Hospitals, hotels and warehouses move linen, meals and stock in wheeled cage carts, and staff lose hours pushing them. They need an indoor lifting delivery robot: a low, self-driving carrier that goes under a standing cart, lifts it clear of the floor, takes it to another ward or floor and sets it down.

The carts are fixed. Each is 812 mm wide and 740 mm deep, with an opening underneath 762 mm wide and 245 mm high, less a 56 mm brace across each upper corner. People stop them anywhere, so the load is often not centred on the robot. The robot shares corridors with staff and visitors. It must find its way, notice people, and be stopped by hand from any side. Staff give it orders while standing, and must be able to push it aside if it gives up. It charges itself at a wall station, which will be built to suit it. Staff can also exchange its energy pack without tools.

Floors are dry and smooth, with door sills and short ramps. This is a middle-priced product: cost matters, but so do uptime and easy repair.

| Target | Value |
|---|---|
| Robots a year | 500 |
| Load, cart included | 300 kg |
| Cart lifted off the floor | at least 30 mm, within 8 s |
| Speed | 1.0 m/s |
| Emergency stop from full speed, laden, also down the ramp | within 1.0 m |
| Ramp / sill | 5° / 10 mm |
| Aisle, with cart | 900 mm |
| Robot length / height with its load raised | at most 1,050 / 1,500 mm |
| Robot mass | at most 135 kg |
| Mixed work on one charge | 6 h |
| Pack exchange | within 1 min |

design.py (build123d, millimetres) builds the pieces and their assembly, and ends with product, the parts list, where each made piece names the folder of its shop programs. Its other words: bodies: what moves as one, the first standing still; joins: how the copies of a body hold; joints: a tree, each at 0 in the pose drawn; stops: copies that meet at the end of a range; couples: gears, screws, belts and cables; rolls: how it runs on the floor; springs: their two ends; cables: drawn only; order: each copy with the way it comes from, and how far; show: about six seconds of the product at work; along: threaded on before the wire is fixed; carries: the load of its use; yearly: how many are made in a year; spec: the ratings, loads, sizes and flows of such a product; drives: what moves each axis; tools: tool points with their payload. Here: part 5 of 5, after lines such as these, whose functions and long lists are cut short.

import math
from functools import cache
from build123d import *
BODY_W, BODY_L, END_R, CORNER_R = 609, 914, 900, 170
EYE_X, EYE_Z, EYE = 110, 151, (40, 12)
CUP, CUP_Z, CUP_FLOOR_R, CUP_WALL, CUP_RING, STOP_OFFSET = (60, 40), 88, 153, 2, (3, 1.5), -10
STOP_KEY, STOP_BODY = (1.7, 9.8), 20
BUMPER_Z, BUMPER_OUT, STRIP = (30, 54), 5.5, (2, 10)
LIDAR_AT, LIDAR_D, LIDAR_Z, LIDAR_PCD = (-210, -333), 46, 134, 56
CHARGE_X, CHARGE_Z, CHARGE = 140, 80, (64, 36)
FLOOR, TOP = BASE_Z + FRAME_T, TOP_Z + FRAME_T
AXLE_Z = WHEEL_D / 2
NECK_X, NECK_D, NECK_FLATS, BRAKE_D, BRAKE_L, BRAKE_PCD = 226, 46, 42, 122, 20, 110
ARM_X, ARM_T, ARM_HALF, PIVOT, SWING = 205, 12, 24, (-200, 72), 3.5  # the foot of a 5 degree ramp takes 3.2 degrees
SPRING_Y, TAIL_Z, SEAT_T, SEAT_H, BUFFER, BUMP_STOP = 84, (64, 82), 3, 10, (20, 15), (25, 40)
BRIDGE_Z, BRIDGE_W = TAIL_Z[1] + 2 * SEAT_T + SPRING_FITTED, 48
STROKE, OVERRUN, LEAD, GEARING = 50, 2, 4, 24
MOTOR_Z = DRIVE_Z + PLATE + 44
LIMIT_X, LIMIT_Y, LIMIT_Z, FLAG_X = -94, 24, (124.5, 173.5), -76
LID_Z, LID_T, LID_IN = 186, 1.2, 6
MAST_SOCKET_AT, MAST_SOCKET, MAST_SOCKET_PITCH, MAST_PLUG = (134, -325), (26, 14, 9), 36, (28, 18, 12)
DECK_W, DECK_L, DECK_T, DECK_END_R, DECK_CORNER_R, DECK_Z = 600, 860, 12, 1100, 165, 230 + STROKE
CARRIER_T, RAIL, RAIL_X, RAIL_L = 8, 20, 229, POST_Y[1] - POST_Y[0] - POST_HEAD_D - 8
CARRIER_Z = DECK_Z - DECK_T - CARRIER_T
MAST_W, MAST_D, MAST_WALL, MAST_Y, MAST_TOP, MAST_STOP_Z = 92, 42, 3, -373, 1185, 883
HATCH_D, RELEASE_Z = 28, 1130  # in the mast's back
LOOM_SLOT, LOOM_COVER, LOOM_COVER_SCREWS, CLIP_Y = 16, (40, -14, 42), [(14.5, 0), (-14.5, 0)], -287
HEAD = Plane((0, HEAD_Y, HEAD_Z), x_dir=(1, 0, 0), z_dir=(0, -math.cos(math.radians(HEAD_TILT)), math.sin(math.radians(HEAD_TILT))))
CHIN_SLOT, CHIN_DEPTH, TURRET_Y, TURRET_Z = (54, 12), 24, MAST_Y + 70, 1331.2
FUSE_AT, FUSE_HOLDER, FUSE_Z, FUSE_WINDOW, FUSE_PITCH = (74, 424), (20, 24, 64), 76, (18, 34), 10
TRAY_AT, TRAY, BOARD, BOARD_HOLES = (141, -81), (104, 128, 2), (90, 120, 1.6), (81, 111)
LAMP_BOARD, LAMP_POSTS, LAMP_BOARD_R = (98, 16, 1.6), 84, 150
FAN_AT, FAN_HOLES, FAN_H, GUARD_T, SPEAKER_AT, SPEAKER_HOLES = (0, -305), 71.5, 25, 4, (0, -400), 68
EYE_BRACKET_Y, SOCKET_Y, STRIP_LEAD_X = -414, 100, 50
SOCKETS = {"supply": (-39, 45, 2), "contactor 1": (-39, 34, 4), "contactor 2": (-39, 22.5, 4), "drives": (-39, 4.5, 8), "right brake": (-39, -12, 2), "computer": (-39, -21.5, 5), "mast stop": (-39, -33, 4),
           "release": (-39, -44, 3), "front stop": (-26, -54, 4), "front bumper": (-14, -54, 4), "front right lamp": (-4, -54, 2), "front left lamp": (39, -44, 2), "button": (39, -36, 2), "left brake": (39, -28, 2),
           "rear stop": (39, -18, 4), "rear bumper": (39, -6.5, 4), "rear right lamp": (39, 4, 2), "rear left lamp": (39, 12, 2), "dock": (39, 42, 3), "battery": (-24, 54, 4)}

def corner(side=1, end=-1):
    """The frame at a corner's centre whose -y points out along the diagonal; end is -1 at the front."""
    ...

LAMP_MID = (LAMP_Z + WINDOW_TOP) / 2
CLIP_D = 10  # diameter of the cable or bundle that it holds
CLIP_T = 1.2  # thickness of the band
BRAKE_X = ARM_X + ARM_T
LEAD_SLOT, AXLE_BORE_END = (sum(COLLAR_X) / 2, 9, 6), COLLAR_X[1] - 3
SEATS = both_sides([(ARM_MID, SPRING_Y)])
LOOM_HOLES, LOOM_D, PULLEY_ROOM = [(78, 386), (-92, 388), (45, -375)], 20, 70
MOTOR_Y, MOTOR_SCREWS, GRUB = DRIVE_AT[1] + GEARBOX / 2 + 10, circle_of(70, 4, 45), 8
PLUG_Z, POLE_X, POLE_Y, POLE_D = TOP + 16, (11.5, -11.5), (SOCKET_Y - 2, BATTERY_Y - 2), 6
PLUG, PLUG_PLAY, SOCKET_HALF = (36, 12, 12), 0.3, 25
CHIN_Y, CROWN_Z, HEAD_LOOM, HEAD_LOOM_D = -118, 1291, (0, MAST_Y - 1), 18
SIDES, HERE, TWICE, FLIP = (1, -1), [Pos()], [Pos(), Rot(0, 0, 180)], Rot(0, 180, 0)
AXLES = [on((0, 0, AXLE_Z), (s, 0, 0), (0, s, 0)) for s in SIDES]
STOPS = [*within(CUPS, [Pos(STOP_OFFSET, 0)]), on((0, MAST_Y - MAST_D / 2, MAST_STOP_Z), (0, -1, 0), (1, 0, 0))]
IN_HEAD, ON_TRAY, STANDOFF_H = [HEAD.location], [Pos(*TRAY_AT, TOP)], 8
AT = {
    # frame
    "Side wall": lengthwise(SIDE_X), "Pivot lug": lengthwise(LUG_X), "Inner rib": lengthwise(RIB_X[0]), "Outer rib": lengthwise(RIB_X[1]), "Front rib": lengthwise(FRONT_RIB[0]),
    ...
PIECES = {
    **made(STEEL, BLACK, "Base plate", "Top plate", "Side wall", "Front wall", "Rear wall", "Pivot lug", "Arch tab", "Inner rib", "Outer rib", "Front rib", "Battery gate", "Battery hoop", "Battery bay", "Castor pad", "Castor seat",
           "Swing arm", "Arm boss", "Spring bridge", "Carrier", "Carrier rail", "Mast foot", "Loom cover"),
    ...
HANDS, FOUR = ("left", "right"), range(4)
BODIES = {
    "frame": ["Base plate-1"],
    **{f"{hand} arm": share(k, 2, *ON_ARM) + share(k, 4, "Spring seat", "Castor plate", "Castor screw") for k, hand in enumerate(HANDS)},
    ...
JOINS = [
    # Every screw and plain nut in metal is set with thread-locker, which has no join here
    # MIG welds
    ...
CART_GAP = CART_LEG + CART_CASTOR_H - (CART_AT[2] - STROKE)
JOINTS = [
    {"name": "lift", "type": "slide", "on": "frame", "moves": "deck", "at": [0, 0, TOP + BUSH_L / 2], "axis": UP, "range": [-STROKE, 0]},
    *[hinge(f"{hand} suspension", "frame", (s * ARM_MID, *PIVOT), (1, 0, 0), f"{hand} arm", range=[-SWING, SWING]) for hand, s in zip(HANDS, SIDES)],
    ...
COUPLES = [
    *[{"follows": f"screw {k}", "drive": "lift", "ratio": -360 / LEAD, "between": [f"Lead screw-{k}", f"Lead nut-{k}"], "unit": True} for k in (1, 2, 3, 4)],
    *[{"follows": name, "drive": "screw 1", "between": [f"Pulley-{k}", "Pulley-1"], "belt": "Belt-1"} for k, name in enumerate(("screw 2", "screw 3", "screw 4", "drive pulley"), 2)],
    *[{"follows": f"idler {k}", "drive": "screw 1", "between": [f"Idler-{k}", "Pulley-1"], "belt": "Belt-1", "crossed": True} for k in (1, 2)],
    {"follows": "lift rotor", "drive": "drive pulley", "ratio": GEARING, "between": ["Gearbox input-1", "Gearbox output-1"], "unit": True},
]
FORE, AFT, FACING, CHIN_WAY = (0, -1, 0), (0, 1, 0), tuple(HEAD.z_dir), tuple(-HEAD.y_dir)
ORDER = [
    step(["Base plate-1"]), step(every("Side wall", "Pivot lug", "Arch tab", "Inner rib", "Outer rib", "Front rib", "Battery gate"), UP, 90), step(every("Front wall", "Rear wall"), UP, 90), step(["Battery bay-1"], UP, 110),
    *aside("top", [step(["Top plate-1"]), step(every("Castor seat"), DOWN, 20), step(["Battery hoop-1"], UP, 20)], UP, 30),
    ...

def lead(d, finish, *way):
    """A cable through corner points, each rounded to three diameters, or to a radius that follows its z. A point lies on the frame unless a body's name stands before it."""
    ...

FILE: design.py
def channels(*way):
    """The two leads of a stop button or bumper strip, side by side: one for each channel of the stop circuit."""
    def terminal(end, before, shift):
        run = (Vector(end) - Vector(before)).normalized()
        return Vector(end) + 2 * (shift - run * shift.dot(run))

    return [lead(2.5, finish, terminal(way[0], way[1], shift), *[item if isinstance(item, str) else Vector(item) + shift for item in way[1:-1]], terminal(way[-1], way[-2], shift))
            for shift, finish in ((Vector(1, 1, 1), RED), (Vector(-1, -1, -1), GREY))]


def level(z, *points):
    return [(x, y, z) for x, y in points]


def spot(place, *points):
    return [(place * Pos(*point)).position for point in points]


def socket(name, z, *points, along=0):
    """Rises from a socket of the safety board, so far along it from its middle, and runs on at height z."""
    x, y = TRAY_AT[0] + SOCKETS[name][0], TRAY_AT[1] + SOCKETS[name][1] + along
    return [(x, y, TOP + STANDOFF_H + BOARD[2]), *level(z, (x, y), *points)]


def to_lamp(side, end):
    return spot(corner(side, end), (-60 * side * end, -50, LAMP_MID), (-60 * side * end, -114, LAMP_MID), (0, -136, LAMP_MID), (0, BOARD[2] - LAMP_BOARD_R, LAMP_MID))


def to_stop(k):
    """Its plug leaves the switch's body sideways."""
    return spot(STOPS[k], (-42, 0, 4 - STOP_BODY), (-7.5, 0, 4 - STOP_BODY))


def to_strip(end):
    x, z = -end * STRIP_LEAD_X, sum(BUMPER_Z) / 2
    return [(x, end * 425, z), (x, end * (BODY_L / 2 - 1.6), z)]


def to_stator(s, hand):
    """A slack bight, then along the axle's bore and out through its slot."""
    x = s * (LEAD_SLOT[0] + 1.7)
    return [(s * 110, -30, 72), f"{hand} arm", (s * 165, 0, AXLE_Z - 1.5), (x, 0, AXLE_Z - 1.5), (x, 0, AXLE_Z + 30.7)]


def to_brake(s, hand):
    x, rim = s * (BRAKE_X + 6), BRAKE_D / 2 / math.sqrt(2)
    return [f"{hand} arm", (x, -rim - 12, AXLE_Z + rim + 12), (x, -rim, AXLE_Z + rim)]


def up_the_mast(d, finish, out, up, start, end):
    """Two leads. The frame's ends under the mast socket. The deck's leaves the plug, goes round a free loop over the front hatch, and through the clip and the foot's slot. out, up: its place in the bundle."""
    (x, y), (_, depth, seat), (_, length, height) = MAST_SOCKET_AT, MAST_SOCKET, MAST_PLUG
    low, high, slot = LID_Z + seat + height / 2 + up, DECK_Z - DECK_T - CLIP_RISE + up, CARRIER_Z + CARRIER_T / 2 + up
    loop = lead(d, finish, (x + out, y - depth / 2 + 1 + length, low), (x + out, LOOP_Y + out, low, x / 2 + out), (x / 2 - 5, LOOP_Y + out, low))
    moving = lead(d, finish, "deck", *level(high, (-out, CLIP_Y + 12), (-out, CLIP_Y - 12)), *level(slot, (-out, MAST_Y + 50), (-out, MAST_Y - 2 + up)), (-out, MAST_Y - 2 + up, 400), *end)
    return [lead(d, finish, *start, (x - 2 * out, y + up, start[-1][2]), (x - 2 * out, y + up, LID_Z - 2 * seat)), {**loop, "through": loop["through"] + moving["through"]}]


def from_fuse(x, z, place, height):
    """Out of the fuse holder's front, and up through the grommet before it, at a place from its middle."""
    at = (LOOM_HOLES[0][0] + place[0], LOOM_HOLES[0][1] + place[1])
    return [(FUSE_AT[0] + x, FUSE_AT[1] - FUSE_HOLDER[1] / 2, z), (*at, z), (*at, height)]


RED, DARK, GREY, ORANGE = "#b02020 rubber", "black rubber", "#606266 rubber", "#d06010 rubber"
STUD_Z, LOOP_Y, CLIP_RISE, INSIDE_HEAD = TOP + 52, -213, CLIP_T + CLIP_D / 2, HEAD.location
LEFT_AFT, LEFT_FORE, INNER_FORE, ACROSS = [(160, 0), (160, 100), (186, 150), (186, 262)], [(186, -150), (186, -262)], [(100, -150), (100, -366)], [(150, 362), (-60, 366)]
RIGHT_AFT, TO_MAST, CHARGE_SIDE = [(-x, y) for x, y in LEFT_AFT], [(104, -150), (104, -240), (134, -262)], CHARGE_X - 30
# Rails
#   48 V, 30 A: battery > socket > fuse > contactor 1 > contactor 2 > wheel drive and lift drive (6 mm2), and back to the socket.
#     The precharge resistor bridges contactor 2, which closes half a second after contactor 1; both open at a stop.
#   54.6 V, 5 A: dock > contacts > blocking diode > charge fuse > battery; off the dock the contacts are dead.
#   48 V, 5 A: branch fuse > converter, which the power button turns on.   24 V, 6 A, also during a stop: converter > computer, head, and safety board > wheel brakes and the drives' logic.
#   12 V, 3 A: converter > computer's ports > lidars.   5 V, 3 A: cameras and inertial unit.
# Drivers and inputs
#   Wheel drive (2 x 30 A peak): both hub motors (0.75 mm2 in PTFE) with their Hall sensors and encoders, and the braking resistor; its brake output goes to the safety board.
#   Lift drive (18 A peak): lift motor and its brake, its encoder, both limit switches.
#   Safety board: three stop buttons and two bumper strips in two channels of opposite polarity, whose two relays hold the contactors and the drives' safe torque off; the contactors' mirror contacts;
#     both wheel brakes (2.4 A for 0.3 s, then 0.3 A), fed from the wheel drive's output through both relays in series, so that any stop closes them;
#     the release switch, which cuts the drives and frees the brakes for pushing only while it is held and no stop button is down;
#     CAN to the drives and to the battery (state of charge, current, temperature); the dock's voltage ahead of the blocking diode; four lamps; the power button's second pole, which has the computer shut down.
#   Computer: safety board, lidars, front cameras, inertial unit, fan, speaker, aerials, and the head's loom.   Screen board: screen, chin camera and crown camera.
#   Mast plug, 16 poles: the head's 24 V, data and shield (9), the mast's stop button (4) and the release switch (3). Unplugged, it opens both channels.
# Run time: computer 15, head 14, lidars 6, cameras 7, brakes 7, contactors 4, lamps 4, fan and logic 5 are 62 W, or 69 from the battery. Driving takes 105 W laden and 30 empty:
#   out laden, back empty and a quarter of the time standing, that is 51 W. 960 Wh last 8 hours so, and 5.5 if it is laden and moving throughout.
# On the frame the leads are tied into looms and end in latched plugs; ties and plugs are left out
CABLES = [
    # 48 V
    lead(5, RED, *from_fuse(-4, 70, (-3, 2), 143), (78, 160, 143), *level(131, (78, 114), (SOCKET_HALF, 114))),
    lead(5, RED, *from_fuse(5, 80, (3, 2), 143), (84, 180, 143), *level(178, (83, 130), (83, 88)), (83, 88, STUD_Z)),
    lead(5, RED, (101, 88, STUD_Z), *level(179, (101, 88), (60, 72), (-44, 72), (-83, 88)), (-83, 88, STUD_Z)),
    lead(5, RED, (-101, 88, STUD_Z), *level(179, (-101, 88), (-150, 60)), *level(131, (-150, 14), (-150, -26))),
    lead(4, RED, (-101, 88, STUD_Z), *level(176, (-101, 88), (-90, 150)), *level(130, (-90, 205), (-90, 252))),
    *[lead(1.5, RED, *level(STUD_Z - 3, (x, 92), (x, 112)), (end, 112, 140), (end, 126, 134), (end, 126, TOP + 14)) for x, end in ((-83, -126), (-101, -150))],
    lead(5, DARK, *level(128, (-SOCKET_HALF, 114), (-52, 114), (-54, -40), (-98, -40))),
    *[lead(4, DARK, *level(120, (s * SOCKET_HALF, 118), (s * 78, 118), (s * 78, 252))) for s in SIDES],
    lead(3, RED, *from_fuse(-4, 56, (-3.5, -3.5), 124), (74.5, 348, 124)),
    # the dock's plus, minus and sense lead, and the battery's bus
    lead(3, ORANGE, *level(76, (CHARGE_SIDE, 421), (FUSE_AT[0] + FUSE_HOLDER[0] / 2, 421))),
    lead(3, DARK, *level(48, (CHARGE_SIDE, 416), (94, 416), (78, 381.5)), (78, 381.5, 128), *level(141, (88, 362), (90, 130)), *level(124, (62, 106), (SOCKET_HALF, 106))),
    lead(2.5, GREY, *socket("dock", 164, *LEFT_AFT, ACROSS[0], (81.7, 382.5)), *level(62, (81.7, 382.5), (98, 416), (CHARGE_SIDE, 416))),
    lead(3, GREY, *socket("battery", 132, (100, 10)), *level(PLUG_Z, (0, 68), (0, SOCKET_Y - 12))),
    # motors, brakes and their sensors
    lead(5, ORANGE, (-98, -86, 125), (-60, -86, 125), (-60, -80, 68), *to_stator(1, "left")),
    lead(5, ORANGE, (-98, -70, 125), (-72, -70, 125), (-72, -60, 74), *to_stator(-1, "right")),
    *[lead(1.5, GREY, f"{hand} arm", *spot(axle, (9, -30, 290), (16, -30, 290), (16, -30, 283))) for hand, axle in zip(HANDS, AXLES)],
    lead(3, DARK, *socket("left brake", 140, (204, -92)), *to_brake(1, "left")),
    lead(3, DARK, *socket("right brake", 160, (-150, -104)), (-204, -92, 140), *to_brake(-1, "right")),
    lead(4, DARK, *level(40, (40, -54), (-82, -54)), *level(118, (-82, -54), (-98, -54))),
    lead(6, ORANGE, (0, -50, MOTOR_Z + 29), *level(172, (0, -50), (-44, 0), (-44, 190)), *level(130, (-102, 226), (-102, 252))),
    lead(4, GREY, *level(MOTOR_Z, (0, MOTOR_Y + 128), (0, 12)), *level(164, (-30, 40), (-34, 212), (-72, 222)), *level(130, (-112, 232), (-112, 252))),
    *[lead(3, GREY, *level(z, (FLAG_X - 43, LIMIT_Y), (-135, LIMIT_Y)), *level(low, (-135, 120), (-102, 150), (-102, 200), (-121, 222)), (-121, 240, low - 10), (-121, 252, low - 10)) for z, low in zip(LIMIT_Z, (138, 144))],
    # 24 V and the bus
    lead(5, RED, *socket("supply", 170, (122, 0), (122, 112), (100, 150), (100, 205)), *level(128, (112, 228), (112, 252))),
    lead(5, RED, *level(125, (126, 280), (186, 280), (186, 150)), *level(176, (154, 100), (154, -120)), *level(135, (186, -165), (186, -285), (75, -285))),
    lead(5, GREY, *socket("drives", 168, (-70, -116)), *level(135, (-70, -116), (-98, -116))),
    lead(5, GREY, *level(134, (-162, -26), *RIGHT_AFT[1:], (-168, 290), (-126, 290))),
    lead(4, GREY, *socket("computer", 142, (90, -150), (92, -262), (75, -262))),
    # the stop circuit, button and lamps
    lead(4, DARK, *socket("contactor 1", 138, (88, -20), (92, 68))),
    lead(4, DARK, *socket("contactor 2", 148, (60, 24), (-58, 44), (-58, 88), (-72, 88))),
    *channels(*socket("front stop", 146, *INNER_FORE, (45, -375)), (45, -375, CUP_Z), (130, -390, CUP_Z), *to_stop(0)),
    *channels(*socket("rear stop", 153, *LEFT_AFT, *ACROSS, (-94, 388)), (-94, 388, CUP_Z), (-96, 415, CUP_Z), *to_stop(1)),
    *channels(*socket("front bumper", 152, INNER_FORE[0], (100, -380), (48, -379)), (48, -379, 42), *to_strip(-1)),
    *channels(*socket("rear bumper", 158, *LEFT_AFT, *ACROSS, (-88, 390)), (-88, 390, 42), *to_strip(1)),
    lead(3, DARK, *socket("button", 140, *LEFT_FORE), *spot(AT["Panel button"][0], (4, 3, -44), (4, 3, -28))),
    lead(3, DARK, *level(122, (126, 292), (170, 292), (178, 150)), *level(170, (150, 100), (150, -120)), *level(132, (180, -160), (180, -290)), *spot(AT["Panel button"][0], (-5, -4, -48), (-5, -4, -28))),
    lead(3, DARK, *socket("front left lamp", LAMP_MID, *LEFT_FORE), *to_lamp(1, -1)),
    lead(3, DARK, *socket("front right lamp", 160, (96, -160), (96, -236), (-160, -242)), *to_lamp(-1, -1)),
    lead(3, DARK, *socket("rear left lamp", 146, *LEFT_AFT), *to_lamp(1, 1)),
    lead(3, DARK, *socket("rear right lamp", 169, *LEFT_AFT[:3], (186, 242), (-165, 246)), *to_lamp(-1, 1)),
    # up the mast
    *[cable for finish, up, pole in ((RED, 2.7, 3), (GREY, -2.7, -3)) for cable in
      up_the_mast(2.5, finish, -1, up, socket("mast stop", 156 + up / 2, *TO_MAST, along=pole), [(pole, MAST_Y + 2, 840), (pole, MAST_Y - 5, MAST_STOP_Z - 20), (pole, MAST_Y - 5, MAST_STOP_Z - 7)])],
    *up_the_mast(3, DARK, -3.4, 0, socket("release", 149.5, *TO_MAST), [(16, MAST_Y, 700), (16, MAST_Y, 1000), (0, MAST_Y - 2, RELEASE_Z - 40), (0, MAST_Y - 2, RELEASE_Z - 8.5)]),
    *up_the_mast(5, DARK, 2.3, 0, [(75, MAST_SOCKET_AT[1], 140)],
                 [(-16, MAST_Y, 700), (-16, MAST_Y, RELEASE_Z + 5), (*HEAD_LOOM, RELEASE_Z + 38), (*HEAD_LOOM, MAST_TOP + 26), *spot(INSIDE_HEAD, (0, 44, -22), (0, 44, -41.5))]),
    lead(3, GREY, "deck", *spot(INSIDE_HEAD, (-40, 40, -10), (-40, 40, -49.9))),
    lead(2.5, GREY, "deck", *spot(INSIDE_HEAD, *level(-CHIN_DEPTH, (36, CHIN_Y - 6), (46, CHIN_Y - 6), (56, -98), (56, -4), (40, 26)), (40, 26, -49.9))),
    lead(2.5, GREY, "deck", *level(CROWN_Z + 10, (13, TURRET_Y), (34, TURRET_Y)), *spot(INSIDE_HEAD, (34, 66, -36), (34, 66, -49.9))),
    # sensors and the computer's own
    lead(4, GREY, *level(LIDAR_Z + 13, (LIDAR_AT[0] + 24, LIDAR_AT[1]), (-75, LIDAR_AT[1]))),
    lead(4, GREY, *level(LIDAR_Z + 13, (-LIDAR_AT[0] - 24, -LIDAR_AT[1]), (164, -LIDAR_AT[1])), *level(138, *LEFT_AFT[::-1][:3]), *level(181, (146, 40), (146, -120)), *level(131, (186, -175), (186, -315), (75, -315))),
    *[lead(3, GREY, *level(EYE_Z, (s * (EYE_X + 29), -423), (s * 152, -423), (s * 152, -372)), *level(135, (s * 64, -368), (s * 64, -350))) for s in SIDES],
    lead(3, GREY, *level(38, (0, -18), (0, -36)), (22, -36, 62), *level(125, (46, -44), (46, -250))),
    lead(2.5, DARK, *level(45, (0, -265), (0, -252)), (0, -252, 70), (0, -275, 90), (0, -275, TOP)),
    lead(2.5, DARK, (*SPEAKER_AT, FLOOR + 28), *level(76, SPEAKER_AT, (40, -372)), *level(135, (40, -372), (40, -350))),
    *[lead(2.5, DARK, *level(TOP + 8, (s * 252, -226), (s * 236, -226)), *level(128, (s * 212, -224), (s * 170, -236), (s * 130, -256), (s * 75, -256))) for s in SIDES],
    lead(2.5, DARK, *level(TOP + 8, (-252, 226), (-205, 226)), *level(150, (-190, 150), (-166, 116), (-166, -120), (-186, -160), (-186, -258)), *level(140, (-100, -262), (-75, -262))),
]

product = {
    "name": "Lifting delivery robot, 300 kg, under a cage cart",
    "yearly": 500,
    "pieces": PIECES, "bodies": BODIES, "joins": JOINS, "joints": JOINTS, "couples": COUPLES, "cables": CABLES, "order": ORDER,
    "stops": [
        {"joint": "lift", "at": 0, "between": ["Stop ring-1", "Top plate-1"]}, {"joint": "lift", "at": -STROKE, "between": ["Stop ring-5", "Ball bush-1"]},
        *[{"joint": f"{hand} suspension", "at": at, "between": [f"{name}-{k}" for name in pair]} for k, hand in enumerate(HANDS, 1) for at, pair in ((-SWING, ("Swing arm", "Buffer")), (SWING, ("Spring seat", "Bump stop")))],
    ],
    "springs": [{"copy": f"Spring-{k + 1}", "from": [f"{hand} arm", [*SEATS[k], TAIL_Z[1] + SEAT_T]], "to": ["frame", [*SEATS[k], BRIDGE_Z - SEAT_T]]} for k, hand in enumerate(HANDS)],
    "rolls": {"along": FORE, "wheels": [*[[f"{hand} wheel", f"Tyre-{k}"] for k, hand in enumerate(HANDS, 1)], *[[f"castor wheel {k + 1}", f"Castor wheels-{k + 1}"] for k in FOUR]]},
    "drives": [
        # 420 kg ask 19 N m of each wheel for the length of a 5 degree ramp, and of the tyres a grip of 0.4 with the load centred, or 0.5 with the cart set back as it stands.
        # The two brakes of 32 N m hold 750 N against the ramp's 360
        *[{"joint": f"{hand} wheel", "by": [f"Stator-{k}", f"Magnet ring-{k}"], "rated": 10, "peak": 30, "speed": round(math.degrees(1000 / AXLE_Z)), "brake": True} for k, hand in enumerate(HANDS, 1)],
        # 0.64 N m through 24:1 and screws of 30 % would give 7 kN, and pull the belt with 533 N; the rated 4.1 pull it with 305.
        # The drive's current is capped at 75 %: 5.4 kN, and 400 N in the belt
        {"joint": "lift", "by": ["Lift motor-1", "Lift rotor-1"], "rated": 4100, "peak": 5400, "speed": round(3000 / GEARING * LEAD / 60, 1), "brake": True},
    ],
    "tools": [{"on": "Deck-1", "at": [0, 0, DECK_Z], "payload_kg": 300}],
    "carries": [{"on": ["Deck-1"], "newtons": 2943}],
    "show": [
        {"move": {"lift": -STROKE, "cart": CART_GAP}, "seconds": 1.5},
        {"move": {"lift": 0, "cart": 0}, "seconds": 1.5},
        {"light": True, "seconds": 0.5},
        {"move": {"roll": 800}, "seconds": 2},
        {"move": {"roll": 0}, "seconds": 1.5},
    ],
    "spec": {"grams": 116000 + 44000, "volts": 48, "run_hours": 6},
}
